Subject: Small six-axis robot arm, floor-mounted

Hello,

We equip small workshops with robot cells for assembly, part handling, cutting and light grinding. We need our own six-axis industrial robot arm and expect to sell 500 a year. It should carry 6 kg at a reach of 915 mm from the base axis to the wrist centre, with the load's centre up to 100 mm in front of the tool flange. Repeatability should be ±0.03 mm.

From base to flange, the axes should turn at least ±150°, 210° in all, 235° in all, ±150°, ±105° and ±300°. They should reach at least 300, 240, 330, 270, 330 and 420°/s.

The arm may weigh 60 kg. With the arm facing forward, its body may be no wider than 310 mm, because cells stand close together. Grinding dust, oil mist and hosing down call for IP56, and loose cables outside the arm get torn off, so we don't want any.

It bolts to our floor plate with four M12 on a 180 mm square. The tool face is ISO 9409-1-31.5-4-M5. Our cabinet has six 200 V servo outputs of up to 750 W each, plus 24 V and 5 V. Grippers need two 4 mm air lines and 24 V with three inputs and three outputs, at the forearm.

Operators teach at up to 250 mm/s at the tool. Running past an axis limit at that speed must do no damage. Axis positions must survive a year switched off.

The arm without its cabinet should cost us no more than €7,000 to make. The maker is an ordinary robot builder with milling, turning, grinding, sheet metal, painting and assembly. It buys from foundries of every kind, forges, plastics and rubber moulders, extruders, platers, and harness and electronics firms.

Please send us your proposal.

Regards,
Head of Product, robot cells

The designer's answer:

**What the load asks of each axis**

1. **Worst pose.** The arm is stretched level. The wrist centre lies 95 mm behind the flange, so the load's centre is 195 mm past it. The payload weighs 6 × 9.81 = 59 N.
   - J5, and J4 with the wrist bent square: 59 × 0.195 = 11.5 N m, plus a little for the wrist.
   - J3: 59 × 0.62 = 37 N m from the payload, about 62 N m with the links (estimate).
   - J2: 59 × 1.085 = 64 N m from the payload, about 170 N m with the links (estimate).

2. **Link lengths.** The shoulder is 25 mm forward of J1, the upper arm is 465 mm, and the forearm is 425 mm with a 30 mm offset. Reach is 25 + 465 + √(425² + 30²) = 916 mm.

**Drives that hold position and fit the width**

3. **Reducers.** ±0.03 mm leaves no room for backlash, so all six axes use strain wave reducers. Their crossed roller bearings also carry the links. A planetary gearhead with 1 arcminute of play at J1 would free the wrist by 915 × 0.00029 = 0.27 mm.

4. **Motors and ratios.** I allow 75% efficiency and 5,000 rpm. Rated torque is the lower of what the motor gives and what the reducer bears.

| Axis | Motor | Reduction | Rated / peak | Speed |
|---|---|---|---|---|
| J1 | 750 W | 80 | 118 / 304 N m | 337.5°/s |
| J2 | 750 W | 100 | 178 / 433 N m | 270°/s |
| J3 | 400 W | 80 | 76 / 178 N m | 375°/s |
| J4 | 100 W | 50, belt 2:1 | 24 / 56 N m | 300°/s |
| J5 | 100 W | 80 | 19 / 43 N m | 375°/s |
| J6 | 100 W | 50 | 7 / 23 N m | 468°/s |

   J2 decides the set. At 80:1 it would give 2.39 × 80 × 0.75 = 143 N m, too little for 170. At 100:1 it gives 178, only 5% above an estimate, so it isn't yet shown to hold. The motor then turns at 4,500 rpm. J6 holds the payload up to 7 / 59 = 119 mm off its axis. Every motor has a brake and an absolute encoder.

5. **Shoulder.** A 129 mm motor hung outside the right cheek, whose inner face is 71 mm from the middle, would reach 200 mm. Half the allowed width is 155. So the J2 motor starts inside the arm's hub, in line with its reducer, and ends 127 mm from the middle. The covers measure 278 mm across.

6. **Elbow.** An in-line J3 motor outside its reducer's seat would reach 52 + 118 = 170 mm to the left. With the shoulder's 139 mm on the right, 310 mm leaves no room for its cover. So the J3 motor lies crosswise below the elbow fork and drives through a 1:1 belt with an idler. The belt pulls 1.27 N m / 15.9 mm = 80 N at rated torque.

7. **Wrist.** The J5 motor sits in the forearm behind the fork and drives by belt. The J6 motor fits inside the wrist body, which is 85 mm wide in an 88 mm fork. The tool flange is 60 mm across at its seal, 20 mm too wide for a tool that centres on the standard's outer register. So its front 5 mm are turned down to 40 mm, and J6's zero notch lies in the shoulder behind.

**Getting the lines through five joints**

8. **Hollow axes.** J1 and J4 have hollow reducers with cable tubes of 29 and 18 mm bore, for bundles of 19 and 14 mm. J2, J3 and J5 have the reducer on the left and a hollow journal on the right, with bores of 102, 62 and 34 mm. The journal's bearing supports the second side of the fork. Its pilot is loose, so the bearing centres it before the screws are tightened.

9. **Holding the harness.** Ties, rubber bushes, the harness junction and plugs hold the lines on both sides of each joint that they cross, so bending and twisting stay in the free stretches between. Three plugs and two air inlets are on the rear cover. The air lines and an 8-pole tool socket end in a plate on the forearm.

10. **Stored positions.** An 8.5 Ah cell at 0.6 mA lasts 14,000 hours, or 1.6 years. The battery board has a spare header, so the new cell goes on before the old one comes off.

**Links and skin at 500 a year**

11. **Castings.** The links are sand-cast aluminium A356, heat-treated to T6. Iron at the same walls would weigh 2.7 times as much. Milling from solid wastes most of the block, and die-casting tools for bodies this large are hard to recover at 500 a year. The cost aim therefore favours sand. It asks for draft, one core per piece, and stock on the milled faces. General walls run from 9 mm in the pedestal to 5 mm in the forearm.

12. **Split upper arm.** A one-piece arm would close off the J3 motor and the elbow between its prongs. I split it along one continuous milled face, with eight M6 screws and two dowel sleeves. The price is that the J3 and J4 motors come out only after the halves are parted.

13. **Covers.** Seven covers carry no load, so they are injection moulded in PC-ABS, 3 mm thick. Each lies on 2 mm nitrile sponge. Collars at the screws set the gap at 1.2 mm, a 40% squeeze there however tight the screw is. The rear cover carries the plugs, so it is cast.

14. **Shaft seals.** Lip seals close the joints. The journals and tool flange are C45, with seal tracks hardened, ground and nickel-plated against grit and water.

**Running past the limits**

15. **Rubber first.** With the arm stretched and about 14 kg m² (estimate) about J1, teaching speed carries ½ × 14 × (0.25 / 1.11)² = 0.4 J. A folded arm turns faster at the same tool speed and may carry more. NBR pads take the blow at the ends of J1 and J2 and at J3's forward fold. J4 to J6 have only the controller's limits.

16. **A cheap piece gives way next.** J1 can push with 304 N m / 0.128 m = 2.4 kN. The stop's mild steel upright, 18 × 6 mm and hit about 9 mm above its root, yields at 235 × 108 / 9 = 2.8 kN. In a crash it bends before the turret's lug, which bears an estimated 14 kN.

**Making**

- Sand cast and milled: pedestal, rear cover, turret, upper arm, arm side, elbow housing, forearm, wrist body.
- Injection moulded and painted: two shoulder covers, two elbow covers, elbow hatch, two forearm covers.
- Turned: journals, J2 output hub, tool flange, side plate, J6 adapter, cable tubes and hollow pulleys. The pulleys' teeth are milled.
- Laser-cut: bottom plate, deck hatch, motor plates, idler plate and J4 bracket. The bracket is also bent.
- Milled: stop block and air plate.
- Die-cut: pads, gaskets, J3 and J5 bushes. The J2 bush has a flange and is moulded.
- Etched and populated: battery board.
- Bought: motors, reducers, belts, small pulleys, idler, bearings, seals, connectors, harness parts, cell and screws.

**Assembly and service**

1. Fit the J1 reducer, motor and belt to the pedestal, then the stop and the turret.
2. On the bench, fit the J2 and J3 reducers, the J3 motor and the elbow with its J4 drive. Tie in the harness and close the arm's halves.
3. Lower the arm between the cheeks. Bolt in the J2 output hub first, because it sets the axis, then the motor and the journal.
4. Add the forearm, wrist, J5 drive, J6 drive and tool flange.
5. Draw the harness through, fit the bushes, plug in and close the covers.
6. Set zeros with a 4 mm key in the paired notches, then run in with 6 kg.

Service loops let the rear cover come 120 mm off. The J3, J4 and J5 belts are tensioned under the arm's covers, the J1 belt through the bottom opening.

**Check against the brief**

- Reach 915 mm: met, 916.
- Payload 6 kg, centre at 100 mm: to be tested. J2 isn't shown to hold it: 170 of 178 N m is an estimate, which a sum of the modelled masses has to replace.
- Repeatability ±0.03 mm: to be tested.
- Ranges: met, ±170° for ±150°, 235° for 210°, 265° for 235°, ±170° for ±150°, ±120° for ±105°, ±360° for ±300°.
- Speeds: met by motor speed and ratio, as tabled, against 300, 240, 330, 270, 330 and 420°/s.
- Mass 60 kg: to be weighed; estimate 53 kg.
- Width 310 mm: met, 278.
- IP56: to be tested.
- No loose cables outside: met from the rear plugs to the forearm's plate. A gripper's own lines run outside from there.
- Floor bolts, cabinet outputs, air and tool lines: met. Four 14 mm holes on a 180 mm square take M12, none of the six motors exceeds 750 W, and two 4 mm tubes and eight poles reach the forearm. The cabinet must supply 3.1 A at 24 V and 0.6 A at 5 V.
- Tool face: met in the sizes of its threads, pin hole, 20 mm recess and 40 mm outer register. The J6 reducer's eight screw holes each cut 16° out of the register's edge, which leaves 360 − 8 × 16 = 232°. A tool's fit on it is to be tested.
- Overrun at 250 mm/s: to be tested at J1, J2 and J3's forward fold; missed at J3's backward end and at J4 to J6, which have no pads.
- Positions kept for a year: met by calculation, 1.6 years.
- 500 a year: not shown. The processes suit it, but machine and assembly hours per arm have to be worked out.
- €7,000: not costed. Sand castings, catalogue drives and moulded covers serve it. Quotes are needed before release, first for the six motors and reducers.

Weak spots, all still open:

- J2 has little reserve for long dwells at full stretch. Unless the summed masses leave more, the links must be lightened or J2 given a balancing spring.
- The harness bow at J2 folds to a radius of about 7 to 12 mm and needs an endurance run. That is 4 to 7.5 times its 1.6 mm cores, where moving cables usually want 7.5 or more, so it must first get a wider path in the right cheek.
- The J1 stop absorbs roughly 30 J. A full-speed crash carries about 240 J, which the controller and brake must prevent.
- J3's backward end and J4 to J6 rely on the controller's limits alone.
- Tensioning the J1 belt means lifting the arm off its floor plate, which calls for the lifting threads below.

**To be done next**

The model that follows has none of these changes yet. All five hold up its release.

1. Give the J1 stop a crushable piece that takes all 240 J and the motor's push besides, so that a runaway arm can't break through and hit someone. Its length comes out of J1's spare range, of which ±150° must remain.
2. Put rubber-faced stops at J3's backward end, J4 and J5, and a dragged one at J6, which turns more than once. Work out their strength from each axis's peak torque.
3. Put lifting threads in the turret, placed so that a hoist can set the folded 53 kg arm on a stand. Work out the folded arm's centre of gravity, the metal round the threads and the slings' way past the elbow.
4. Widen the harness's path in the right cheek until its bow at J2 keeps a radius of at least 7.5 × 1.6 = 12 mm.
5. Sum the modelled masses for J2's torque at full stretch. If they don't leave more reserve, lighten the links or give J2 a balancing spring.

design.py (build123d, millimetres) builds the pieces and their assembly, and ends with product, the parts list, where each made piece names the folder of its shop programs. Its other words: bodies: what moves as one, the first standing still; joins: how the copies of a body hold; joints: a tree, each at 0 in the pose drawn; couples: gears, screws, belts and cables; cables: drawn only; order: each copy with the way it comes from, and how far; show: about six seconds of the product at work; stands: false if it is held, hung or bolted down; mounted: what a wall, door or bench holds; yearly: how many are made in a year; spec: the ratings, loads, sizes and flows of such a product; drives: what moves each axis; tools: tool points with their payload. Part 1 of 5:

FILE: design.py
"""Six-axis industrial arm: 6 kg payload, 915 reach. In the links' frames x is forward and y is the arm's left."""
import functools
import math
from bisect import bisect
from collections import namedtuple
from itertools import accumulate

from build123d import *


# ---- Axes and pose
J2_X, J2_Z = 25, 402  # shoulder, from the J1 axis and the floor
ARM_L, OFFSET, FORE_L, FLANGE_L = 465, 30, 425, 95  # J2 to J3, J3 to the J4 line, J3 to J5, J5 to the flange face
LEAN, RISE = 20, 10

# ---- Fits, threads, gaskets
FIT, PRESS, LEAD = 0.03, 0.02, 0.5  # play of a pilot, taken off the shaft; interference of a dowel; lead-in chamfer
WIDE_FIT = 0.1  # play in a seat that is too wide for the boring head
# The support bearings slide into their seats and onto their journals by hand, in a retaining compound that can be undone. A journal's pilot is loose,
# so that its bearing puts it on the reducer's axis before its screws are tightened.
JOURNAL_PLAY, FLOAT = 0.04, 0.4  # in the inner ring, before plating; in the pilot
RETAINER, GROOVE_W = (3, 4.5, 1.2), 1.3  # a bearing's retaining ring: its groove is so much wider than the bore; radial wall, thickness
BUSH_T, BUSH_GRIP, LINE_GRIP = 6, 1.2, 0.5  # a harness bush is so much larger than its bore, and its holes so much smaller than their lines
MARK_W, MARK_L = 4, 4  # zero notches, a pair across each joint: a key of this width drops into both
STOP_BUFFER, DECK_PAD, BUFFER = (16, 21, 10), (20, 60, 5), (12, 20, 8)  # hard rubber at the ends of J1, J2 and J3
GASKET, GASKET_GAP = 1, 0.8  # solid rubber under metal: free and fitted thickness
SPONGE, SPONGE_GAP = 2, 1.2  # likewise under the moulded covers: closed-cell nitrile sponge, ASTM D1056 2B1, 15 to 25 kPa
SEAL_GRIP, SEAL_LIP = 0.4, 0.6  # a free seal is so much larger than its bore, and its lip so much smaller than its shaft
CAP_GRIP = 0.7  # likewise an end cap
DRAFT, COVER_SEAM = 1, 1
COVER_WALL, COVER_RIB = 3, 2  # of the moulded covers; the ribs and the walls of the screws' wells
PITCH = {3: 0.5, 4: 0.7, 5: 0.8, 6: 1, 8: 1.25}
CLEARANCE = {3: 3.4, 4: 4.5, 5: 5.5, 6: 6.6, 8: 9}
MOULDED_HOLE = {3: 3.8, 4: 4.8}  # wider, for the scatter of a long cover's shrinkage
COUNTERBORE, COUNTERSINK = {3: 6.5, 4: 8, 5: 10, 6: 11}, {3: 6.8, 4: 9}
SOCKET_HEAD = {3: (5.5, 2.5), 4: (7, 3), 5: (8.5, 4), 6: (10, 5), 8: (13, 6)}  # ISO 4762: head, key
WASHERS = {"Washer M4": (4.3, 9, 0.8), "Washer M6": (6.4, 12, 1.6), "Sealing washer": (6, 10, 1)}  # bore, outside, thickness

# ---- Bought drive units
Motor = namedtuple("Motor", "watts torque frame corner length flange pilot circle m count shaft shaft_l key end_m kg")
MOTOR_750 = Motor(750, 2.39, 80, 104, 129, 10, 70, 90, 6, 4, 19, 35, 6, 6, 3.0)
MOTOR_400 = Motor(400, 1.27, 60, 78, 118, 7, 50, 70, 5, 4, 14, 30, 5, 5, 1.6)
MOTOR_100 = Motor(100, 0.32, 40, 54, 92, 6, 30, 46, 4, 2, 8, 25, 3, 3, 0.64)
# rated and peak torque; flange, its thickness, bolt circle, screws and their size; body; output: face above the seat, diameter, bolt circle, screws and their size
GEAR = "size ratio rated peak od flange circle count m body length out out_circle out_count out_m kg "
Hollow = namedtuple("Hollow", GEAR + "depth bore shaft end end_z end_circle end_m")
Flanged = namedtuple("Flanged", GEAR + "spigot motor stub nose", defaults=[0, 0])  # a stub for a pulley runs in two ball bearings: one in the nose or back wall, one in the output
GEAR_1 = Hollow(32, 80, 118, 304, 147, 11, 132, 12, 5, 115, 25, 97, 72, 12, 5, 4.36, 32.5, 36, 44, 54, 39.5, 45, 4)
GEAR_2 = Flanged(32, 100, 178, 433, 138, 14, 125, 12, 6, 115, 52, 100, 70, 8, 8, 3.2, 70, MOTOR_750)  # high-torque series
GEAR_3 = Flanged(25, 80, 82, 178, 110, 10, 96, 10, 5, 86, 35, 76, 57, 8, 5, 1.6, 60, MOTOR_400, 26, 12)  # high-torque series
GEAR_4 = Hollow(20, 50, 25, 56, 95, 8, 84, 12, 3, 74, 22, 62, 46, 8, 4, 1.38, 25.5, 21, 26, 34, 31.5, 27.5, 3)
GEAR_5 = Flanged(17, 80, 22, 43, 74, 6, 66, 8, 3, 58, 24, 50, 28, 8, 4, 0.5, 0, MOTOR_100, 8)
GEAR_6 = Flanged(14, 50, 7, 23, 72, 6, 64, 8, 3, 56, 26, 50, 43, 8, 3, 0.48, 30, MOTOR_100)  # high-torque series
IDLER_D, IDLER_STUD, IDLER_ALONG, IDLER_BEND, IDLER_SLOT = 30, 10, 82, 13, 8  # tensions the J3 belt: from the J3 axis; how far it presses the belt in; its travel
Belt = namedtuple("Belt", "pitch width teeth driven driver idler", defaults=[False])
BELT_1, BELT_3, BELT_4, BELT_5 = Belt(5, 15, 70, 40, 40), Belt(5, 9, 85, 20, 20, True), Belt(3, 6, 68, 48, 24), Belt(3, 6, 113, 24, 24)
HTD = {3: (0.38, 1.28, 1.9, 0.8), 5: (0.57, 2.16, 3.2, 1.2)}  # land under the pitch line, groove depth and width, belt's back
PULLEY_RIM = {15: 2, 9: 1.5, 6: 1.75}  # a flanged pulley stands out so far on each side of its belt
BEARING_2, BEARING_3, BEARING_5 = (120, 136, 8), (80, 100, 10), (50, 65, 7)  # bore, outside, width
# Slim lip seals, which a seal maker moulds to these sizes. The J2 reducer seals its own output; the cup round it is closed on its body
SEALS = {"J1": (147, 170, 8), "J2": (120, 136, 7), "J2 cup": (115, 140, 12), "J3 drive": (110, 125, 7), "J3 journal": (80, 100, 7), "J4": (74, 90, 7), "J5": (58, 70, 5), "J5 journal": (50, 60, 4),
         "J6": (60, 72, 5)}
# A lay gives each line of a bundle its diameter and its place across it
TRUNK_LAY = {"power": (9, 0, 4.5), "signal": (7, -3.5, -2.7), "motor": (7, 3.5, -2.7), "encoder": (4, 0, -7), "air 1": (4, -6.4, 2.5), "air 2": (4, 6.4, 2.5), "earth": (3, 8.2, -0.7)}
WRIST_LAY = {"tool": (4, 0, 0), "air 1": (4, -4.1, 0), "air 2": (4, 4.1, 0), "J5 motor": (5, -2.2, 4), "J5 encoder": (4, 2.2, 3.5), "J6 motor": (5, 2.2, -4), "J6 encoder": (4, -2.2, -3.5),
             "J4 motor": (5, 0.8, 8), "J4 encoder": (4, -0.8, -7.4)}
TRUNK_D, WRIST_D = 19, 14  # over the trunk bundle, and over the seven lines that pass J4

# ---- Pedestal and rear cover
FOOT, FOOT_T, FOOT_R, FOOT_BLEND, PAD, PAD_H = 220, 20, 18, 5, 42, 3
FOOT_BOLTS, FOOT_HOLE = 180, 14  # for M12; the rear pair takes studs, whose nuts go in from the side
FOOT_PINS, FOOT_PIN = [(76, 100), (-76, -100)], (8, 10)  # reamed, for a round and a diamond pin in the floor plate
WAIST_R, BASE_R, BASE_H = 103.5, 110, 213
BASE_WALL, BASE_ROOF, BASE_FLOOR = 9, 197, 17
BOTTOM_D, BOTTOM_T, BOTTOM_Z, BOTTOM_HOLE, BOTTOM_CIRCLE = 208, 4, 11, 180, 193
BOX_X, REAR_X, REAR_WALL = -144, -196, 5  # the box's joint face, the cover's back
BOX_SIDE = [(67, 209.5), (90, 172), (96, 130), (86, 70), (71, 14)]  # half width, height
BOX_CROWN, BOX_KEEL, REAR_EDGE = 212, 9, 4
BOLT_NOTCH = (-122, 73, 56)  # room for the earth strap and the right rear foot bolt: rear end, floor, top
EARTH_AT = (-102, 42)  # M5 for the earth strap to the floor
ROOF_SCOOP, ROOF_ARCH = [(-152, 215), (-167, 191), (-197, 177)], 600
REAR_POINTS = [(57, 203), (84, 113), (55, 22)]
REAR_LIFT = 120  # every line from the rear cover has a service loop that lets it come so far off
STOP_X, STOP_L, STOP_W, STOP_Z, STOP_H, STOP_BASE_W = -130, 18, 6, 229, 23, 44
STOP_LEDGE = (7.5, 217)  # joins the post to the column: its length and top
STOP_FOOT, STOP_TENON, STOP_ROOT = (34, 4), (12, 14, 16), 1  # the block's foot lies in a slot of the post; its tenon goes on down; radius at the upright's root
ROUND_PLUGS, ROUND_FLANGE, ROUND_HOLES, ROUND_CUT = [(36, 141), (36, 90)], 38, 29, 25
HOOD_AT, HOOD, HOOD_FLANGE, HOOD_HOLES, HOOD_CUT, PLUG_L = (-39, 119), (43, 60), (43, 80), (32, 70), (35, 48), 79  # heavy-duty connector, size 6B
SOCKET_T, SOCKET_TAIL, SOCKET_BOSS = 4, 10, 11  # flange; insert behind it; wall at the screws
AIR_INLETS, AIR_WALL = [(49, 52), (28, 52)], 12
BOARD_AT, BOARD, BOARD_HOLES, BOARD_T, BOARD_X = (-16, 62), (64, 44), (56, 36), 1.6, -182
BOARD_HEADERS = {"cell": (-24, 6), "spare": (-24, -6), "out": (18, 0)}  # their first pins
CELL_AT, CELL = (0, 158), (26.2, 50)
J1_MOTOR_Z, PLATE_T, J1_POSTS = 148, 6, [(-15, 66), (-45, 50)]
J1_BELT_Z, J1_TUBE = 164.5, (34, 29, 62, 3, 101)  # tube: outside, bore, flange, its thickness, length

# ---- Turret and shoulder covers
TURRET_Z, CHEEK_L, CHEEK_R = BASE_H + 1, 67, -71
DECK = [(-130, 295), (-88, 300), (18, 300), (60, 284), (96, 263), (112, 253), (150, 232)]
# The column swells into the cheeks: height, rear, front, half width, fullness of the front, and where it is widest
TURRET_ROWS = [*((z, -BASE_R, BASE_R, BASE_R, 2, 0) for z in (205, 230, 248)), (262, -110, 101, 110, 2.3, 0), (275, -110, 86.5, 110.5, 2.8, 0), (287, -110, 79.5, 114, 3.4, 0), (302, -107, 76.5, 121, 3.7, 0),
               (317, -104, 77.5, 130, 3.7, 2), (333, -101.5, 83, 139, 3.5, 6), (350, -99, 92.5, 146, 3.2, 12), (365, -96.5, 103, 151, 3, 17), (380, -93, 111, 155, 3, 21), (402, -86, 115.5, 159, 3, 25),
               (425, -76, 113, 161, 3, 25), (445, -65, 105.5, 158, 2.95, 25), (462, -52, 94, 151, 2.7, 25), (473, -41, 83.5, 141, 2.45, 25), (481, -29, 73, 122, 2.3, 25), (487, -17, 63, 95, 2.2, 25),
               (491, -3, 51, 60, 2.1, 25)]
# The covers' domes rise flush from the column; they are parts of level ellipses: height, rear, front, half width
SHOULDER_DOME = [(250, -110, 110, 110), (262, -111, 110, 110), (280, -118, 121, 111), (300, -127, 149, 115.5), (332, -135, 195, 126), (365, -134, 212, 134), (402, -131, 213, 139), (440, -130, 206, 138.2),
                 (465, -129, 193, 134.4), (490, -129, 174, 126.5)]
LUG = [(104, 232), (134, 232), (134, 240), (104, 257)]
LUG_PLAN = [(140, 7), (122, 7), (100, 20)]  # half of it: it flares to its root
SHOULDER_SEAT, SHOULDER_TILT = (81, 262), 12  # foot of the covers' joint face, and its lean
# On the joint face, forward and up: the covers' edge, which is the crease between dome and cheek; the radii of their lower corners, front and rear; their screws
SHOULDER_EDGE = [(69, 12), (68, 36), (71, 55), (81.5, 85), (97.5, 115), (103.5, 143), (97, 175), (79.5, 200), (52, 218), (26, 222), (0.5, 218), (-23.5, 200), (-41, 175), (-54.5, 143), (-63.5, 115),
                 (-70, 85), (-72.3, 55), (-72, 23)]
SHOULDER_CORNERS, SHOULDER_LEAN, SHOULDER_ROUND = (11, 22), ((-45, 30), 1000), 2  # their rims lean in toward an apex over this point, at this height; radius of the crease
SHOULDER_POINTS = [(-48, 8), (56, 8), (65, 73), (93, 149), (58, 206), (-6, 206), (-45, 149), (-62, 80)]
SHOULDER_OPENING = [(59, 8), (60, 38), (66, 66), (80, 98), (95, 143), (78, 189), (26, 214), (-22, 190), (-47, 141), (-61, 90), (-64, 50), (-61, 8)]
CHEEK_FLARE = (1.25, -11)  # the room in a cheek widens inward as its outside does: stretch and shift
TURRET_FLOOR, CHEEK_WALL, CHEEK_BOSS, CHEEK_WAY = 250, 7, 83, 127
TUNNEL, TUNNEL_HALF = [(-105, 248), (97, 248), (93, 256.5), (57, 277.5), (17, 293), (-105, 293)], 75  # under the deck
J2_HUB = (90, 122, 8, 106, 26)  # body, flange, its thickness, bolt circle, spigot
HUB_CAP, HUB_FLOOR = (16, 4), 8  # closes the way to the J2 motor's shaft screw
HATCH_Z, HATCH_D, HATCH_T, HATCH_HOLE, HATCH_CIRCLE = 283, 110, 4, 85, 97
DECK_PADS = {-74: 0, 80: 2}  # the arm lands on them just past the range of J2: where each lies, and its land's height

# ---- Upper arm, from J2: z runs along it
HUB_R, HUB_L, HUB_RT, ARM_CROWN, ARM_EDGE = 85.5, 65, -69, 2.5, 4
ARM_WALL, SIDE_WALL = 7, 5.5
# along, rear, front, right, left
ARM_ROWS = [(0, -83, 83, -54, 49), (35, -83.5, 80, -54, 49), (66, -81.5, 68, -54, 49), (105, -78, 52.5, -54, 49), (142, -74.5, 42.5, -54, 50), (177, -71.5, 37, -55.5, 52), (210, -69, 35, -60, 57),
            (244, -67, 35, -68, 68), (276, -65.5, 37, -78, 81), (308, -64, 40, -86, 90), (339, -64, 46, -91, 96), (369, -65, 53.5, -93, 100), (400, -67, 61.5, -93, 103), (435, -70, 69, -93, 103),
            (ARM_L, -71.5, 71.5, -93, 103)]
PRONG = 61
# The fork's floor is one saddle over the J3 motor, hollowed for the elbow at both ends of its range. From rear to front: points of its middle line, and of its edges at the prongs
SADDLE = [(-80, 291, -105, 314), (-64, 316.5, -87, 342), (-54, 330, -75, 354), (-43, 341.5, -61, 362.5), (-30, 350, -42, 367), (-17, 355, -22, 370.5), (-6, 355.5, -2, 373), (2.5, 349, 22, 365),
          (8.5, 337, 38, 350.5), (23.5, 295, 53, 308), (42, 245, 68, 256)]
SADDLE_WALL = 4.5
# The J3 motor lies between the arm's halves, which part once the arm is lifted from the turret; its belt and its lead plug are reached under the elbow covers.
# They meet all round on one milled face, which runs on as the inside of the right prong
SEAM, SEAM_R = [(-12, 214), (-PRONG, 342)], 150  # its two bends: across, along; their radius
SEAM_BOLTS = [(-44, -12, 45, [(41, 88), (-67, 75), (58, -49), (-58, -49)]), (-67, -29.5, 50, [(20, 268), (-56, 265)]), (-84, -55.5, 40, [(18, 334), (-47, 337)])]
SEAM_BOSS, SEAM_SPOT = (14, 19), 9  # width, and reach into the upper arm; spot face where the joint face slopes
SEAM_WALL = 3.5  # round and under the screws' counterbores, which are open to the wet outside
DOWEL = (9, 6.6, 9)  # sleeves round two of the seam's screws: outside, bore, length
DOWELLED, DOWEL_EXTRA = {(-47, 337): -57.5, (41, 88): -12}, 5  # their places and levels; their screws and bosses are longer by what a sleeve's seat takes from the thread
FOLD, OVERRUN = 25, 1.5  # angle left between forearm and upper arm when the elbow is folded forward; degrees of room past that
BUFFER_AT = (111, 0.7)  # where the J3 buffer meets the elbow housing, and the degrees to it
ELBOW_SEAT_L, ELBOW_SEAT_R = 108, -98
EGG_LAND = 8  # the width of these joint faces
EGG_R, EGG = 73, [(-67, -40), (-56, -85), (-35, -112), (-8, -118), (20, -105), (47, -68), (65, -33)]  # elbow covers round J3: radius, lower outline from rear to front
EGG_POINTS = [(13, 60), (61, 0), (-55, 22), (41, -64), (-55, -50), (-16, -110)]
EGG_DOME = [(1, 0), (0.992, 8), (0.93, 12), (0.78, 16), (0.58, 18.5), (0.36, 20)]  # share of the outline, height
J2_WEB, J3_SEAT, J3_BOSS_D, J3_BELT_Y = (2, 14), 52, 108, 72.5
BELT_RELIEF = (44, 3.5)  # across, and the wall that it leaves: the slack J3 belt passes the whole end of its motor's pulley, and comes out at the left elbow cover
J3_MOTOR_X, J3_MOTOR_Y, J3_PLATE_POINTS = -22, 48, [(-5, -42), (15, -42)]
IDLER_Y, IDLER_Z, IDLER_POSTS, IDLER_T = 80, 408, (22, -36), 3  # the idler's plate bridges the belt
JOURNAL_2 = (118, 102, 111, 24)  # pilot, bore, bolt circle, length
JOURNAL_3 = (78, 62, 71, 25)
JOURNAL_5 = (49, 34, 43, 18.5)
SPIGOT = 2  # depth of a journal's pilot
JUNCTION_AT, JUNCTION, JUNCTION_LEAN, JUNCTION_TILT = (-4, -84, 379), (24, 28), 15, 25  # moulded on the harness in the right prong; it leans back and out
# Where the lines pass the bushes: at J2 radius and angle from the arm's direction, at J3 and J5 along and up
BUSH_2 = {"air 2": (46, 155), "signal": (45, 167), "motor": (45, 180), "power": (45.5, 195), "air 1": (46, 208)}
BUSH_3, BUSH_5 = {"wrist": (-3, 21), "J4 motor": (8, 14), "J4 encoder": (-12, 13)}, {"J6 motor": (-1, 0), "J6 encoder": (-8, 3)}
BUSH_2_Y, BUSH_3_Y, BUSH_5_Y = HUB_RT + SPIGOT - JOURNAL_2[3] + BUSH_T, -50, -41
BUSH_2_FLANGE, BUSH_2_NOTCH, BUSH_2_MOUTH = 6.5, 4.5, 1.5  # its flange covers the journal's mouth; room for the screws' heads; radius at the mouths of its holes

# ---- Elbow housing, from J3: x runs along the forearm
BARREL_R, BARREL, J4_SEAM = 72, 59.5, 118
# along, half width, bottom, top, fullness
ELBOW_ROWS = [(-70.5, 40, -11, 11, 3), (-69.5, 48, -16, 26, 3), (-62, 54, -26, 47, 3), (-37, 57, -34, 71, 3), (-14, 57.5, -35, 82, 3.1), (8, 57.5, -35, 88, 3.2), (51, 58, -35, 92, 3.3), (93, 59, -35, 94, 3.4),
              (J4_SEAM + 3, 59.5, -35, 95, 3.4)]
ELBOW_BLEND = [(x, 56, z, 70, 3.2) for x, z in ((52, -50), (60, -44.5), (70, -39), (80, -36), (90, -33.5))]  # the barrel runs into the underside
ELBOW_WALL, ELBOW_WEB, SIDE_PLATE_Y, SIDE_HOLE, SIDE_CIRCLE = 6, 3, -51, 126, 134
ELBOW_HATCH, ELBOW_HATCH_SEAT, ELBOW_HATCH_TILT, ELBOW_HATCH_HOLES = (74, 70), 60, 31, (61, 56)
J4_SEAT, J4_MOTOR_X, J4_MOTOR_Y, J4_BELT_X = 107, 53, -27, 70.25
BRACKET_T, BRACKET_POINTS, BRACKET_TRAVEL = 4, [(17.7, 17.7), (-17.7, 17.7)], 4  # a key reaches them through the J3 journal
GUIDE_POINTS, GUIDE_PIN, GUIDE_PROUD = [(38, 10), (38, -20)], (4, 10), 3  # two pins in milled slots keep the J4 motor parallel to its reducer while the belt is tensioned
J4_TUBE = (20, 18, 35, 2.5, 78)

# ---- Forearm, on the J4 line: along from J3, half width, half height, fullness
FORE_ROWS = [(J4_SEAM - 2, 59.5, 65, 3.4), (135, 61, 65.3, 3.4), (165, 66, 65.5, 3.4), (210, 70, 65.3, 3.5), (260, 71, 63.5, 3.6), (320, 71, 60, 3.7), (380, 70.5, 54.5, 3.9), (FORE_L, 70, 51, 4),
             (445, 67.5, 46.8, 4.3), (460, 63.5, 37, 4.8), (469, 60, 25.5, 5.2), (474, 57.5, 13, 5.5), (475.5, 56, 5, 5.5)]
FORK_GAP, FORK_X, FORE_WEB, FORE_WALL = 44, 335, 138, 5
SHORT_SEAT, SHORT_X = 52, 251  # the left cover's joint face and rear end
LONG_SEAT, LONG_X, LONG_TILT = -43, 130, 2  # the right cover's joint face at its rear end, and its slant
NOSE_POINTS = [(411, 41.5), (411, -41.5), (468.5, 0)]
SHORT_POINTS, LONG_POINTS = [(283, 50), (283, -50), *NOSE_POINTS], [(136.5, 52), (136.5, -52), (281, 52), (311, -50.5), *NOSE_POINTS]
AIR_PLATE_X, AIR_PLATE, AIR_PLATE_Z, AIR_HOLES, AIR_PORTS = 188, (58, 34, 4), 60.5, (48, 24), [(-13, 0), (13, 0)]
TOP_PLUG_X, TOP_PLUG_Z, TOP_PLUG_SEAT = 300, 60.5, 8  # a flush plug in a blind thread, which takes a gripper's valve or hose clip
TOOL_SOCKET = (10, 16)  # flush between the air ports
# The J5 reducer's pulley has no flanges: it runs near the short cover's inside
J5_SEAT, J5_MOTOR_Y, J5_PLATE_T, J5_BELT_Y, J5_PLATE_HOLES = 49, 39, 4, 59.25, (30, 58)
FORK_CAP, AIR_BOSS, J5_BOSS = (56, 4), (38, 18, 8), (72, 4)

# ---- Wrist, from J5
WRIST_HALF, WRIST_R, NOSE_R, NOSE_X, FLANGE_D = 42.5, 45, 42, 65, 60
WRIST_TAIL, WRIST_TAIL_D, WRIST_WEB, WRIST_WAY, J6_SEAT, ADAPTER_T = -62, 78, 24, 36, 44, 6
TOOL_CIRCLE, TOOL_M, TOOL_PIN, TOOL_RECESS = 31.5, 5, 5, (20, 6)  # ISO 9409-1-31.5-4-M5
TOOL_REGISTER = (40, 5)  # its outer register: diameter, height; the J6 reducer's screw heads end level with its foot

BASE = Rot(0, 0, 180)
ARM = BASE * Pos(J2_X, 0, J2_Z) * Rot(0, -LEAN, 0)
ELBOW = ARM * Pos(0, 0, ARM_L) * Rot(0, LEAN - RISE, 0)
FORE = ELBOW * Pos(0, 0, OFFSET)
WRIST = FORE * Pos(FORE_L, 0, 0)
X, Y, Z, BACK, RIGHT, DOWN = (1, 0, 0), (0, 1, 0), (0, 0, 1), (-1, 0, 0), (0, -1, 0), (0, 0, -1)


# ---------------------------------------------------------------- Planes, outlines and plain solids
def sin(degrees):
    return math.sin(math.radians(degrees))


def cos(degrees):
    return math.cos(math.radians(degrees))


def top(z, x=0, y=0):
    return Plane((x, y, z), x_dir=(1, 0, 0), z_dir=(0, 0, 1))


def under(z, x=0, y=0):
    return Plane((x, y, z), x_dir=(1, 0, 0), z_dir=(0, 0, -1))


def right(y, x=0, z=0):
    """Looks to the right; its sketches have the coordinates x and z."""
    return Plane((x, y, z), x_dir=(1, 0, 0), z_dir=(0, -1, 0))


def left(y, x=0, z=0):
    """Looks to the left; its sketches have the coordinates -x and z."""
    return Plane((x, y, z), x_dir=(-1, 0, 0), z_dir=(0, 1, 0))


def front(x, y=0, z=0):
    """Looks forward; its sketches have the coordinates y and z."""
    return Plane((x, y, z), x_dir=(0, 1, 0), z_dir=(1, 0, 0))


def rear(x, y=0, z=0):
    """Looks back; its sketches have the coordinates -y and z."""
    return Plane((x, y, z), x_dir=(0, -1, 0), z_dir=(-1, 0, 0))


def ring(circle, count, start=0):
    return [(circle / 2 * cos(start + 360 * k / count), circle / 2 * sin(start + 360 * k / count)) for k in range(count)]


def corners(width, height):
    return [(a * width / 2, b * height / 2) for a, b in ((1, 1), (-1, 1), (-1, -1), (1, -1))]


def flipped(points):
    return [(-x, y) for x, y in points]


def about_x(points):
    return [*points, *[(x, -y) for x, y in points[::-1]]]


def polygon(points):
    return Face(Wire.make_polygon([Vector(*p) for p in points]))


def disc(d, x=0, y=0):
    return Face(Wire.make_circle(d / 2, top(0, x, y)))


def panel(width, height, radius, x=0, y=0):
    face = polygon([(x + a, y + b) for a, b in corners(width, height)])
    return face.fillet_2d(radius, face.vertices())


def scalloped(outline, points, d):
    """An opening that leaves a boss round each screw."""
    return max(outline.cut(*[disc(d, *p) for p in points]).faces(), key=lambda f: f.area)


def raised(plane, face, start, end):
    """An outline of the plane, drawn out from start to end along the plane's normal."""
    return Solid.extrude(plane.offset(start) * face, plane.z_dir * (end - start))


def drafted(plane, face, reach, angle=DRAFT):
    """An outline in the parting plane, drawn out to both sides with draft."""
    return whole(Solid.extrude_taper(plane * face, plane.z_dir * reach, angle) + Solid.extrude_taper(plane * face, plane.z_dir * -reach, angle))


def prism(face, y0, y1):
    """A side outline, drawn out from y0 to y1."""
    return raised(right(0), face, -y0, -y1)


def block(x0, x1, y0, y1, z0, z1):
    return Solid.make_box(abs(x1 - x0), abs(y1 - y0), abs(z1 - z0), Plane((min(x0, x1), min(y0, y1), min(z0, z1))))


def rod(d, start, end):
    way = Vector(end) - Vector(start)
    return Solid.make_cylinder(d / 2, way.length, Plane(start, z_dir=way))


def rod_x(d, x0, x1, y=0, z=0):
    return rod(d, (x0, y, z), (x1, y, z))


def rod_y(d, y0, y1, x=0, z=0):
    return rod(d, (x, y0, z), (x, y1, z))


def rod_z(d, z0, z1, x=0, y=0):
    return rod(d, (x, y, z0), (x, y, z1))


def half_section(profile):
    """The face of a round piece, from its corners (diameter, z)."""
    return polygon([(d / 2, 0, z) for d, z in profile])


def chamfered(profile, size=LEAD):
    """The profile, which runs anticlockwise, with its outer corners broken."""
    points, out = [Vector(d / 2, z) for d, z in profile], []
    for a, b, c in zip(points[-1:] + points, points, points[1:] + points[:1]):
        broken = b.X > 0 and (b - a).normalized().cross((c - b).normalized()).Z > 0.9
        out += [b + (a - b).normalized() * size, b + (c - b).normalized() * size] if broken else [b]
    return [(round(2 * p.X, 3), round(p.Y, 3)) for p in out]


def whole(shape):
    """The one solid that a boolean leaves, without crumbs."""
    return max(shape.solids(), key=lambda s: s.volume)


# ---------------------------------------------------------------- Holes, bores and screws
class Drilled(namedtuple("Drilled", "at way d depth kind")):
    """A hole from the point `at`. kind: drill, flat (a counterbore), sink, ream, tap (blind) or thread (tapped through)."""

    def solid(self):
        r, deep = self.d, -self.depth
        profile = [(r, 0.2), (r, deep), (0, deep)]
        if self.kind == "tap":
            core, bottom = r - PITCH[r], deep - 2 * PITCH[r]
            profile = [(r, 0.2), (r, deep), (core, deep), (core, bottom), (0, bottom - 0.3 * core)]
        elif self.kind == "sink":
            profile = [(r + 0.4, 0.2), (0, -r / 2)]
        return Plane(self.at, z_dir=-self.way) * Solid.revolve(half_section([(0, 0.2), *profile]), 360, Axis.Z)


def holes(plane, points, d, depth, kind="drill"):
    return [Drilled(plane.from_local_coords(p), -plane.z_dir, d, depth, kind) for p in points]


def tools(cuts, *stock):
    return [cut.solid(*stock) for cut in cuts]


def threads(drilled):
    return [{"male": False, "d": h.d, "pitch": PITCH[h.d], "from": list(h.at), "to": list(h.at + h.way * h.depth)} for h in drilled if h.kind in ("tap", "thread")]


class Bore(namedtuple("Bore", "plane steps")):
    """Round seats below a plane: (diameter, depth, lead-in) each. The last one goes through."""

    def solid(self, stock=0):
        profile, above = [], 0
        for k, (d, depth, lead) in enumerate(self.steps):
            d, depth = d - 2 * stock, depth + (stock if k == len(self.steps) - 1 else -stock)
            mouth = [(d + 2 * lead, -above), (d, -above - lead)] if lead and not stock else [(d, -above)]
            profile += [*([(mouth[0][0], stock + 1)] if k == 0 else []), *mouth[k == 0 and len(mouth) == 1:], (d, -depth)]
            above = depth
        return self.plane * Solid.revolve(half_section([(0, stock + 1), *profile, (0, -above)]), 360, Axis.Z)


class Pocket(namedtuple("Pocket", "plane width height radius above below")):
    """A milled pocket, from above the plane to below it."""

    def solid(self, stock=0):
        return raised(self.plane, panel(self.width - 2 * stock, self.height - 2 * stock, self.radius), stock * (not self.below) - self.below, self.above + stock)


class Groove(namedtuple("Groove", "plane bore")):
    """For a retaining ring, just below the plane, on which the bearing stands."""

    def solid(self):
        return raised(self.plane, disc(self.bore + RETAINER[0]), -GROOVE_W, 0)


def zero_mark(floor, out, normal):
    """A notch in the rim of an end face, from its floor outward."""
    return Pocket(Plane(Vector(floor) + Vector(out) * 5, x_dir=out, z_dir=normal), 10, MARK_W, 1.5, 0.5, MARK_L)


def top_mark(x, y, z, depth):
    """A notch in the top edge of a cheek or prong, whose inner face lies at y."""
    return Pocket(top(z, x, y), MARK_W, 2 * MARK_L, 1.5, depth, 0)


class Screws:
    """Like screws on one body. Their heads bear on the plane, which is given in the link's frame; their thread starts `grip` below it. A washer lifts them."""
    every = []

    def __init__(self, body, link, plane, points, m, length, grip, standard="ISO4762", washer=None):
        self.washer, self.lift, self.seat = washer, WASHERS[washer][2] if washer else 0, plane.offset(-grip)
        self.body, self.link, self.plane, self.points, self.m, self.length, self.grip = body, link, plane.offset(self.lift), points, m, length, grip + self.lift
        self.bought = f"{standard} M{m}x{length}"
        self.piece = {"ISO4762": "Screw", "ISO10642": "Countersunk screw", "ISO4026": "Set screw"}[standard] + f" M{m}x{length}"
        before = sum(len(s.points) for s in Screws.every if s.piece == self.piece)
        self.names = [f"{self.piece}-{before + k + 1}" for k in range(len(points))]
        before = sum(len(s.washers) for s in Screws.every if s.washer == washer)
        self.washers = [f"{washer}-{before + k + 1}" for k in range(len(points)) if washer]
        Screws.every.append(self)

    def seen_from(self, frame):
        return Plane(frame.inverse() * self.link * self.plane.location) if frame else self.plane

    def tapped(self, through=0, frame=None):
        depth = through or math.ceil(self.length - self.grip + 1.5 * PITCH[self.m])
        return holes(self.seen_from(frame).offset(-self.grip), self.points, self.m, depth, "thread" if through else "tap")

    def passing(self, sunk=0, frame=None, thick=0):
        plane = self.seen_from(frame).offset(-self.lift)
        return holes(plane, self.points, CLEARANCE[self.m], (thick or self.grip - self.lift) + 0.2) + holes(plane.offset(sunk), self.points * bool(sunk), COUNTERBORE.get(self.m), sunk, "flat")

    @classmethod
    def places(cls, piece):
        return [s.link * s.plane.location * Pos(*p) for s in cls.every if s.piece == piece for p in s.points]

    @classmethod
    def washer_places(cls, washer):
        return [s.link * s.plane.location * Pos(*p, -s.lift) for s in cls.every if s.washer == washer for p in s.points]


# ---------------------------------------------------------------- Sculpted bodies
def even(rows, count):
    """Rows at even steps, on curves that pass through the given ones and never overshoot them."""
    steps = [math.hypot(b[0] - a[0], max(abs(v - u) for u, v in zip(a[1:], b[1:]))) for a, b in zip(rows, rows[1:])]
    rates = [[(v - u) / h for u, v in zip(a, b)] for a, b, h in zip(rows, rows[1:], steps)]
    slopes = [rates[0], *([2 * p * q / (p + q) if p * q > 0 else 0 for p, q in zip(a, b)] for a, b in zip(rates, rates[1:])), rates[-1]]
    out = []
    for i in range(count):
        s, k = i * sum(steps) / (count - 1), 0
        while k < len(steps) - 1 and s > steps[k]:
            s, k = s - steps[k], k + 1
        t, h = s / steps[k], steps[k]
        out.append([(1 + 2 * t) * (1 - t) ** 2 * a + t * (1 - t) ** 2 * h * p + t * t * (3 - 2 * t) * b + t * t * (t - 1) * h * q for a, b, p, q in zip(rows[k], rows[k + 1], slopes[k], slopes[k + 1])])
    return out


def section(x, y0, y1, z0, z1, n, draft):
    """The outline across X at x, in two halves that lean in from the parting by the draft. n: 2 is an ellipse, 6 nearly square."""
    edges, turns, half = [], [k * math.pi / 400 for k in range(401)], (y1 - y0) / 2
    for high in ((z1 - z0) / 2, (z0 - z1) / 2):
        lean = min(sin(draft) * abs(high), 0.3 * half)
        rise = [abs(math.sin(t)) ** (2 / n) if 0 < k < 400 else 0 for k, t in enumerate(turns)]
        fine = [Vector(x, y0 + half + (half - lean * r) * math.copysign(abs(math.cos(t)) ** (2 / n), math.cos(t)), (z0 + z1) / 2 + high * r) for t, r in zip(turns, rise)]
        run = [0, *accumulate((b - a).length for a, b in zip(fine, fine[1:]))]
        spots = [(bisect(run, s := run[-1] * k / 12) - 1, s) for k in range(1, 12)]
        points = [fine[0], *(fine[i] + (fine[i + 1] - fine[i]) * ((s - run[i]) / (run[i + 1] - run[i])) for i, s in spots), fine[-1]]
        ways = [Vector(0, -lean, way * high).normalized() * (run[-1] / 12) for way in (1, -1)]
        edges.append(Edge.make_spline(points, ways, parameters=list(range(13)), scale=False))
    return Wire(edges)


def inset(rows, walls):
    """Rows (along, low, high, low, high, ...) moved in by four walls, square to their slope."""
    def slope(k, i):
        a, b = rows[max(k - 1, 0)], rows[min(k + 1, len(rows) - 1)]
        return min(math.hypot(1, (b[i] - a[i]) / (b[0] - a[0])), 1.5)
    return [(r[0], *(r[i] + walls[i - 1] * slope(k, i) * (1 if i % 2 else -1) for i in range(1, 5)), *r[5:]) for k, r in enumerate(rows)]


def body(rows, at, wall=0, count=20, draft=1):
    """A smooth solid along the plane's X through rows (x, y0, y1, z0, z1, n); with a wall, the room inside it."""
    return Solid.make_loft([at * section(*r, draft) for r in even(inset(rows, [wall] * 4), count)])


# ---------------------------------------------------------------- Skins
def box_outline(wall=0):
    """The rear box seen from behind."""
    side = [(y - wall * k, z + wall * m) for (y, z), k, m in zip(BOX_SIDE, (0.55, 0.95, 1, 1, 0.8), (-1, -0.35, 0, 0.2, 1))]
    edges = [Edge.make_three_point_arc(flipped(side)[0], (0, BOX_CROWN - wall), side[0]), Edge.make_three_point_arc(side[-1], (0, BOX_KEEL + wall), flipped(side)[-1])]
    face = Face(Wire([*edges, Edge.make_spline(side), Edge.make_spline(flipped(side))]))
    return face.fillet_2d(8, face.vertices())


def oval(z, x0, x1, b, n=2, widest=None):
    """A level outline: half an ellipse behind, and a front of the fullness n."""
    middle = (x0 + x1) / 2 if widest is None else widest

    def point(c, s):
        r = (c ** n + abs(s) ** n) ** (-1 / n) if c > 0 else 1
        return middle + r * c * (x1 - middle if c > 0 else middle - x0), r * s * b, z
    return Wire([Edge.make_spline([point(c, s) for c, s in ring(2, 32, 180)], periodic=True, parameters=list(range(33)))])


@functools.cache
def turret_skin():
    """With the gap between the cheeks still filled, and their sides not yet cut off for the covers."""
    return Solid.make_loft([oval(*row) for row in even(TURRET_ROWS, 30)])


@functools.cache
def shoulder_dome(wall=0):
    """Over the right cheek's joint face."""
    return SHOULDER_R.to_local_coords(Solid.make_loft([oval(z, x0 + wall, x1 - wall, b - wall) for z, x0, x1, b in even(SHOULDER_DOME, 14)]))


def arm_section(z, x0, x1, y0, y1):
    """Flat front and rear, rounded edges, and sides that are crowned from the parting at x = 0."""
    edges = [Edge.make_line((x, y0, z), (x, y1, z)) for x in (x0, x1)]
    for y, crown in ((y0, -ARM_CROWN), (y1, ARM_CROWN)):
        edges += [Edge.make_three_point_arc((x, y, z), (x / 2, y + 0.64 * crown, z), (0, y + crown, z)) for x in (x0, x1)]
    face = Face(Wire(edges))
    return face.fillet_2d(ARM_EDGE, [v for v in face.vertices() if abs(v.X) > 1]).outer_wire()


@functools.cache
def arm_beam(side_wall=0):
    rows = inset(ARM_ROWS, [ARM_WALL, ARM_WALL, side_wall, side_wall]) if side_wall else ARM_ROWS
    return Solid.make_loft([arm_section(*r) for r in even(rows, 15)])


def egg(wall=0):
    """Outline of the elbow covers, round J3."""
    r, points = EGG_R - wall, [Vector(p) for p in EGG]
    points = [p - (p - Vector(-10, max(p.Y / 2, -70))).normalized() * wall for p in points]
    return Face(Wire([Edge.make_spline([(-r, 0), *points, (r, 0)], tangents=[(0, -1), (0, 1)]), Edge.make_three_point_arc((r, 0), (0, r), (-r, 0))]))


def egg_dome(wall=0):
    """An elbow cover's outside, or the room in it, on its joint face."""
    def layer(share, z):
        return Pos(-4 * (1 - share), -18 * (1 - share), z) * egg(wall).outer_wire().transform_geometry(Matrix([[share, 0, 0, 0], [0, share, 0, 0], [0, 0, 1, 0]]))
    foot, (share, rim) = 0 if wall else SPONGE_GAP, EGG_DOME[1]
    skirt = Solid.make_loft([layer(1 - (1 - share) * foot / rim, foot), layer(share, rim - wall / 3)], ruled=True)
    crown = Solid.make_loft([layer(share, rim - wall / 3), *(layer(s, z - wall * min(1, 2.5 - 1.9 * s)) for s, z in EGG_DOME[2:])])
    return whole(skirt + crown)


ALONG_X = Plane((0, 0, 0), x_dir=(1, 0, 0), z_dir=(0, -1, 0))


@functools.cache
def elbow_skin(wall=0):
    return body([(x, z0, z1, -b, b, n) for x, b, z0, z1, n in ELBOW_ROWS[2 * bool(wall):]], ALONG_X, wall)


@functools.cache
def fore_skin(wall=0):
    return body([(x, -h, h, -b, b, n) for x, b, h, n in FORE_ROWS[:-2 if wall else None]], ALONG_X, wall, 30)


# ---------------------------------------------------------------- Where the drives lie
def pitch_radius(belt, teeth):
    return teeth * belt.pitch / (2 * math.pi)


def belt_wheels(belt, c):
    """Centres and pitch radii, clockwise from the driven pulley, with the driver at c. An idler runs on the belt's back: its radius is negative."""
    r1, r2, r3 = pitch_radius(belt, belt.driven), pitch_radius(belt, belt.driver), IDLER_D / 2 + HTD[belt.pitch][3]
    return [(Vector(0, 0), r1), (Vector(c, 0), r2), *[(Vector(IDLER_ALONG, IDLER_BEND - r1 - r3), -r3)] * belt.idler]


def belt_spans(belt, c):
    """Each straight run with the wheel that it leads to: centre, radius, the run's heading and length, and the length of the wrap."""
    wheels = belt_wheels(belt, c)
    ahead = wheels[1:] + wheels[:1]
    gaps = [(q - p, s - r) for (p, r), (q, s) in zip(wheels, ahead)]
    headings = [math.atan2(gap.Y, gap.X) + math.asin(rise / gap.length) for gap, rise in gaps]
    return [(q, s, a, math.sqrt(gap.length ** 2 - rise ** 2), (a - b) * s % (2 * math.pi * abs(s))) for (q, s), (gap, rise), a, b in zip(ahead, gaps, headings, headings[1:] + headings[:1])]


@functools.cache
def centres(belt):
    """Distance between the pulleys that takes up the belt."""
    c = belt.teeth * belt.pitch / 2
    for _ in range(20):
        c += (belt.teeth * belt.pitch - sum(run + wrap for *_, run, wrap in belt_spans(belt, c))) / 2
    return c


def pulley_width(belt):
    return belt.width + 2 * PULLEY_RIM[belt.width]


class Stage:
    """A belt stage. The plane lies in the belt's middle, on the reducer's axis; its x points to the motor, and its z the way the motor's shaft does."""

    def __init__(self, belt, origin, toward, normal):
        self.belt, self.plane = belt, Plane(origin, x_dir=toward, z_dir=normal)
        r1, r2, c = pitch_radius(belt, belt.driven), pitch_radius(belt, belt.driver), centres(belt)
        slant = math.asin((r1 - r2) / c)
        run, start = c * math.cos(slant), 90 - math.degrees(slant)
        self.driven = self.plane.location * Rot(0, 0, start + 180 / belt.driven)  # the grooves meet the belt's teeth
        self.driver = self.plane.location * Pos(c, 0, 0) * Rot(0, 0, start - math.degrees((belt.pitch / 2 - run) % belt.pitch / r2))


J1_MOTOR_X = -centres(BELT_1)
J3_MOTOR_Z = ARM_L - math.sqrt(centres(BELT_3) ** 2 - J3_MOTOR_X ** 2)
J4_MOTOR_Z = OFFSET - math.sqrt(centres(BELT_4) ** 2 - J4_MOTOR_Y ** 2)
J5_MOTOR_X = FORE_L - centres(BELT_5)
STAGE_1 = Stage(BELT_1, (0, 0, J1_BELT_Z), (-1, 0, 0), (0, 0, 1))
STAGE_3 = Stage(BELT_3, (0, J3_BELT_Y, ARM_L), (J3_MOTOR_X, 0, J3_MOTOR_Z - ARM_L), (0, 1, 0))
STAGE_4 = Stage(BELT_4, (J4_BELT_X, 0, OFFSET), (0, J4_MOTOR_Y, J4_MOTOR_Z - OFFSET), (1, 0, 0))
STAGE_5 = Stage(BELT_5, (FORE_L, J5_BELT_Y, 0), (-1, 0, 0), (0, 1, 0))

# Motors: the flange's face, with the shaft along z and the plugs toward x. Reducers: the seat, with the output along z.
MOTOR_1 = Plane((J1_MOTOR_X, 0, J1_MOTOR_Z), x_dir=(-1, 0, 0), z_dir=(0, 0, 1))
MOTOR_2 = Plane((0, J2_WEB[0], 0), x_dir=(0, 0, -1), z_dir=(0, 1, 0))
MOTOR_3 = Plane((J3_MOTOR_X, J3_MOTOR_Y, J3_MOTOR_Z), x_dir=(0, 0, 1), z_dir=(0, 1, 0))
MOTOR_4 = Plane((J4_MOTOR_X, J4_MOTOR_Y, J4_MOTOR_Z), x_dir=(0, 0, 1), z_dir=(1, 0, 0))
MOTOR_5 = Plane((J5_MOTOR_X, J5_MOTOR_Y, 0), x_dir=(-1, 0, 0), z_dir=(0, 1, 0))
MOTOR_6 = Plane((J6_SEAT, 0, 0), x_dir=(0, -1, 0), z_dir=(1, 0, 0))
SEAT_1, SEAT_2, SEAT_3 = top(BASE_H), left(J2_WEB[1]), right(J3_SEAT, 0, ARM_L)
SEAT_4, SEAT_5, SEAT_6 = front(J4_SEAT, 0, OFFSET), right(J5_SEAT + GEAR_5.flange, FORE_L), MOTOR_6.offset(ADAPTER_T)
OUT_1, OUT_2, OUT_3 = BASE_H + GEAR_1.length, J2_WEB[1] + GEAR_2.length, J3_SEAT - GEAR_3.length
OUT_4, OUT_5, OUT_6 = J4_SEAT + GEAR_4.length, J5_SEAT + GEAR_5.flange - GEAR_5.length, J6_SEAT + ADAPTER_T + GEAR_6.length
JOURNAL_2_AT, JOURNAL_3_AT, JOURNAL_5_AT = right(HUB_RT + SPIGOT), right(SPIGOT - BARREL), right(SPIGOT - WRIST_HALF)
J2_HUB_AT, J2_HUB_L = left(OUT_2, J2_X, J2_Z), CHEEK_BOSS + J2_HUB[2] - OUT_2
BEARING_2_Y, BEARING_3_Y, BEARING_5_Y = CHEEK_R - 9, -PRONG - 10.5, -FORK_GAP - 4.5  # the faces toward the middle
BEARING_2_AT, BEARING_3_AT, BEARING_5_AT = right(BEARING_2_Y, J2_X, J2_Z), right(BEARING_3_Y, 0, ARM_L), right(BEARING_5_Y, FORE_L)
IDLER_AT = Plane(STAGE_3.plane.from_local_coords(belt_wheels(BELT_3, 0)[2][0]), x_dir=(-1, 0, 0), z_dir=(0, 1, 0))
IDLER_FACE = left(IDLER_Y, 0, IDLER_Z)

# Buffers lie on these planes
STOP_FLANKS = [side(y, STOP_X, STOP_Z + STOP_ROOT + STOP_BUFFER[1] / 2) for side, y in ((right, -STOP_W / 2), (left, STOP_W / 2))]
DECK_SEATS = [Plane((x, 0, z0 + (z1 - z0) * (x - x0) / (x1 - x0)), x_dir=(x1 - x0, 0, z1 - z0), z_dir=(z0 - z1, 0, x1 - x0)).offset(land)
              for x, land in DECK_PADS.items() for (x0, z0), (x1, z1) in zip(DECK, DECK[1:]) if x0 < x < x1]
FOLD_SEAT = Plane(Pos(0, 0, ARM_L) * Rot(0, 90 - FOLD + BUFFER_AT[1], 0) * Pos(BUFFER_AT[0], 0, ELBOW_ROWS[-1][2] - BUFFER[2]))

# Joint faces of the covers
SHOULDER_R = Plane((0, -SHOULDER_SEAT[0], SHOULDER_SEAT[1]), x_dir=(1, 0, 0), z_dir=(0, -cos(SHOULDER_TILT), -sin(SHOULDER_TILT)))
SHOULDER_L = Plane((0, *SHOULDER_SEAT), x_dir=(-1, 0, 0), z_dir=(0, cos(SHOULDER_TILT), -sin(SHOULDER_TILT)))
EGG_RIGHT, EGG_LEFT = right(ELBOW_SEAT_R, 0, ARM_L), left(ELBOW_SEAT_L, 0, ARM_L)
HATCH_FACE = Plane((0, 0, 0), x_dir=(0, -1, 0), z_dir=(-cos(ELBOW_HATCH_TILT), 0, sin(ELBOW_HATCH_TILT))).offset(ELBOW_HATCH_SEAT)
SHORT_FACE = left(SHORT_SEAT)
LONG_FACE = Plane((0, LONG_SEAT + LONG_X * sin(LONG_TILT), 0), x_dir=(cos(LONG_TILT), -sin(LONG_TILT), 0), z_dir=(-sin(LONG_TILT), -cos(LONG_TILT), 0))
REAR_FACE, BOTTOM_FACE, DECK_FACE, AIR_FACE = rear(BOX_X), under(BOTTOM_Z), top(HATCH_Z), top(AIR_PLATE_Z, AIR_PLATE_X)

ROUND_FACES, HOOD_FACE = [rear(REAR_X, y, z) for y, z in ROUND_PLUGS], rear(REAR_X, *HOOD_AT)
AIR_PORT_Z = AIR_PLATE_Z + GASKET_GAP - AIR_BOSS[2]

# Clips and ties: the loop lies over the origin and runs along y; the screw is at +x
CLIP_LEG = 1.8
CLIP_CELL = Plane((REAR_X + AIR_WALL, *CELL_AT), x_dir=(0, 0, -1), z_dir=(1, 0, 0))
CLIP_BASE = Plane((25, -58, 96), x_dir=(sin(20), -cos(20), 0), z_dir=(0, 0, -1))
CLIP_CHEEK = Plane((-8, CHEEK_R - 10, 299), x_dir=(sin(17), 0, cos(17)), z_dir=(0, -1, 0))
CLIP_ARM = left(-44, -18, 128)
CLIP_FORE = Plane((215, 31, -14), x_dir=(0, 0, 1), z_dir=(0, -1, 0))
JUNCTION_SEAT = Plane(JUNCTION_AT, x_dir=(cos(JUNCTION_LEAN), 0, sin(JUNCTION_LEAN)), z_dir=(0, -1, 0))
JUNCTION_BODY = Pos(0, 0, 2) * Rot(JUNCTION_TILT, 0, 0)  # over its seat; the lines run along y

# The motors of J3 and J6 are closed in. Their leads are plugged on beforehand, and end in one plug each under a cover. The mating faces; the leads leave against x
LEAD_3, LEAD_6 = Plane((-38, -78, 398), x_dir=(0, 0, 1), z_dir=(0, -1, 0)), Plane((258, -38, -42), x_dir=(-1, 0, 0), z_dir=(0, -1, 0))
LEAD_PLUG, LEAD_NOSE, LEAD_SOCKET_H, LEAD_SCREW_X, LEAD_EARS, EAR_T = (28, 14, 11), (18, 9, 6), 10, 10.5, (19, -19), 4

# Earth posts, bare on top: the wire leaves along x
TERMINAL_T, TERMINAL_L, TERMINAL_AXIS = 0.8, 18.3, 2
EARTH_BASE = Plane((41, 57, J1_MOTOR_Z + PLATE_T), x_dir=(-1, 0, 0), z_dir=(0, 0, -1))
EARTH_TURRET = Plane((44, CHEEK_R - 12, 319), x_dir=(0, 0, -1), z_dir=(0, -1, 0))


def clip_screw(body, link, plane, d):
    return Screws(body, link, plane.offset(CLIP_LEG), [(d / 2 + 7, 0)], 4, 6, CLIP_LEG)


def earth_screw(body, plane):
    return Screws(body, BASE, plane.offset(TERMINAL_T), [(0, 0)], 4, 6, TERMINAL_T)


def lead_screw(body, link, face):
    return Screws(body, link, face.offset(LEAD_PLUG[2]), [(LEAD_SCREW_X, 0)], 3, 16, LEAD_PLUG[2])


def motor_screws(body, link, plane, motor, length):
    return Screws(body, link, Plane(plane.offset(-motor.flange).location * Rot(180, 0, 0)), ring(motor.circle, motor.count, 135), motor.m, length, motor.flange)


def flange_screws(body, link, seat, gear, length, shim=0):
    return Screws(body, link, seat.offset(gear.flange), ring(gear.circle, gear.count, 180 / gear.count), gear.m, length, gear.flange + shim)


def output_screws(body, link, plane, gear, length, grip):
    return Screws(body, link, plane.offset(grip), ring(gear.out_circle, gear.out_count, 180 / gear.out_count), gear.out_m, length, grip)


def cover_screws(body, link, face, points, m, length, lug):
    return Screws(body, link, face.offset(GASKET_GAP + lug), points, m, length, GASKET_GAP + lug)


def well_screws(body, link, face, points, m, length, floor):
    """Of a moulded cover. They go in without liquid locker, which cracks PC-ABS: each has a dry nylon patch all round, which locks and seals."""
    return Screws(body, link, face.offset(floor), points, m, length, floor)


def set_screw(body, link, place, motor, m, length):
    """Bears on the key of a pulley's shaft."""
    return Screws(body, link, Plane(place * front(key_top(motor) + length).location), [(0, 0)], m, length, 0, "ISO4026")


def key_top(motor):
    return motor.shaft / 2 + 0.4 * motor.key


def pulley_screws(body, link, place, gear, below, length, grip):
    return Screws(body, link, Plane(place * under(-below).location), ring(gear.end_circle, 6), gear.end_m, length, grip)


def both_sides(points):
    return [*points, *flipped(points)]


# ---------------------------------------------------------------- Screws, from the base out
# Every thread but those of the moulded covers' screws takes a sealing thread locker, and every machined flange joint a liquid gasket; neither is drawn
J1_END, J4_END = BASE_H - GEAR_1.end_z - J1_BELT_Z, J4_SEAT - GEAR_4.end_z - J4_BELT_X  # input ends, over their belts' middles
J1_PULLEY_BACK, J4_PULLEY_BACK = BELT_1.width / 2 + 1, BELT_4.width / 2 + 0.75
J1_PULLEY_SCREWS = pulley_screws("J1 input", BASE, STAGE_1.driven, GEAR_1, J1_PULLEY_BACK, 25, J1_PULLEY_BACK + J1_END)
J1_GEAR_SCREWS = flange_screws("base", BASE, SEAT_1, GEAR_1, 20)
J1_MOTOR_SCREWS = motor_screws("base", BASE, MOTOR_1, MOTOR_750, 16)
J1_SET_SCREW = set_screw("J1 rotor", BASE, STAGE_1.driver, MOTOR_750, 5, 12)
J1_PLATE_SCREWS = Screws("base", BASE, under(J1_MOTOR_Z), [(x, s * y) for x, y in J1_POSTS for s in (1, -1)], 6, 16, PLATE_T, washer="Washer M6")
BOTTOM_SCREWS = cover_screws("base", BASE, BOTTOM_FACE, ring(BOTTOM_CIRCLE, 6, 30), 4, 10, BOTTOM_T)
STOP_SCREWS = Screws("base", BASE, top(STOP_Z, STOP_X), [(0, 11.5), (0, -11.5)], 4, 12, STOP_FOOT[1], "ISO10642")
STRAP_HOLE = holes(right(-BOLT_NOTCH[1]), [EARTH_AT], 5, 8, "tap")
BASE_CLIP_SCREW, BASE_EARTH_SCREW = clip_screw("base", BASE, CLIP_BASE, TRUNK_D), earth_screw("base", EARTH_BASE)
REAR_TOP_SCREWS = cover_screws("base", BASE, REAR_FACE, both_sides(REAR_POINTS[:1]), 4, 12, 3.5)
REAR_LOW_SCREWS = cover_screws("base", BASE, REAR_FACE, both_sides(REAR_POINTS[1:]), 4, 50, 41.5)
ROUND_SCREWS = cover_screws("base", BASE, rear(REAR_X), [(a - y, b + z) for y, z in ROUND_PLUGS for a, b in corners(ROUND_HOLES, ROUND_HOLES)], 3, 8, SOCKET_T)
HOOD_SCREWS = cover_screws("base", BASE, HOOD_FACE, corners(*HOOD_HOLES), 4, 10, SOCKET_T)
BOARD_SCREWS = Screws("base", BASE, front(BOARD_X + BOARD_T, *BOARD_AT), corners(*BOARD_HOLES), 3, 6, BOARD_T)
CELL_SCREW = clip_screw("base", BASE, CLIP_CELL, CELL[0])

J1_OUT_SCREWS = output_screws("turret", BASE, top(OUT_1), GEAR_1, 20, TURRET_FLOOR - OUT_1)
J1_TUBE_SCREWS = Screws("turret", BASE, top(TURRET_FLOOR + J1_TUBE[3]), ring(J1_TUBE[2] - 8, 3, 90), 3, 8, J1_TUBE[3])
DECK_SCREWS = cover_screws("turret", BASE, DECK_FACE, ring(HATCH_CIRCLE, 8), 4, 10, HATCH_T)
J2_OUT_SCREWS = output_screws("turret", BASE, J2_HUB_AT, GEAR_2, 35, J2_HUB_L)
J2_HUB_SCREWS = Screws("turret", BASE, J2_HUB_AT.offset(J2_HUB_L), ring(J2_HUB[3], 12), 6, 16, J2_HUB[2])
CHEEK_CLIP_SCREW, TURRET_EARTH_SCREW = clip_screw("turret", BASE, CLIP_CHEEK, TRUNK_D), earth_screw("turret", EARTH_TURRET)
SHOULDER_R_SCREWS = well_screws("turret", BASE, SHOULDER_R, SHOULDER_POINTS, 4, 12, 4.3)
SHOULDER_L_SCREWS = well_screws("turret", BASE, SHOULDER_L, flipped(SHOULDER_POINTS), 4, 12, 4.3)

J2_GEAR_SCREWS = flange_screws("upper arm", ARM, SEAT_2, GEAR_2, 25)
J2_MOTOR_SCREWS = motor_screws("upper arm", ARM, MOTOR_2, MOTOR_750, 20)
J2_SHAFT_SCREW = Screws("J2 rotor", ARM, MOTOR_2.offset(MOTOR_750.shaft_l + 4), [(0, 0)], 6, 16, 4)
J2_JOURNAL_SCREWS = Screws("upper arm", ARM, JOURNAL_2_AT.offset(JOURNAL_2[3]), ring(JOURNAL_2[2], 4, 10) + ring(JOURNAL_2[2], 4, -10), 4, 35, JOURNAL_2[3])
SEAM_SCREWS = [Screws("upper arm", ARM, right(seat), [point], 6, length + DOWEL_EXTRA * (point in DOWELLED), start - seat, washer="Sealing washer")
               for seat, start, length, points in SEAM_BOLTS for point in points]
DOWEL_PLANES = [right(y, *point) for point, y in DOWELLED.items()]
J3_GEAR_SCREWS = flange_screws("upper arm", ARM, SEAT_3, GEAR_3, 20)
J3_MOTOR_SCREWS = motor_screws("upper arm", ARM, MOTOR_3, MOTOR_400, 12)
J3_PLATE_SCREWS = Screws("upper arm", ARM, right(J3_MOTOR_Y, J3_MOTOR_X, J3_MOTOR_Z), J3_PLATE_POINTS, 6, 16, PLATE_T, washer="Washer M6")
J3_SET_SCREWS = [set_screw(body, ARM, place, MOTOR_400, 4, 4) for body, place in (("J3 input", STAGE_3.driven), ("J3 rotor", STAGE_3.driver))]
IDLER_SCREWS = Screws("upper arm", ARM, IDLER_FACE.offset(IDLER_T), [(-x, 0) for x in IDLER_POSTS], 4, 12, IDLER_T, washer="Washer M4")
IDLER_STUD_SCREW = Screws("upper arm", ARM, IDLER_AT.offset(IDLER_Y + IDLER_T - J3_BELT_Y), [(0, 0)], 5, 12, IDLER_T)
JUNCTION_SCREWS = Screws("upper arm", ARM, JUNCTION_SEAT.offset(4), [(19, 0), (-19, 0)], 4, 12, 4)
J3_LEAD_SCREW = lead_screw("upper arm", ARM, LEAD_3)
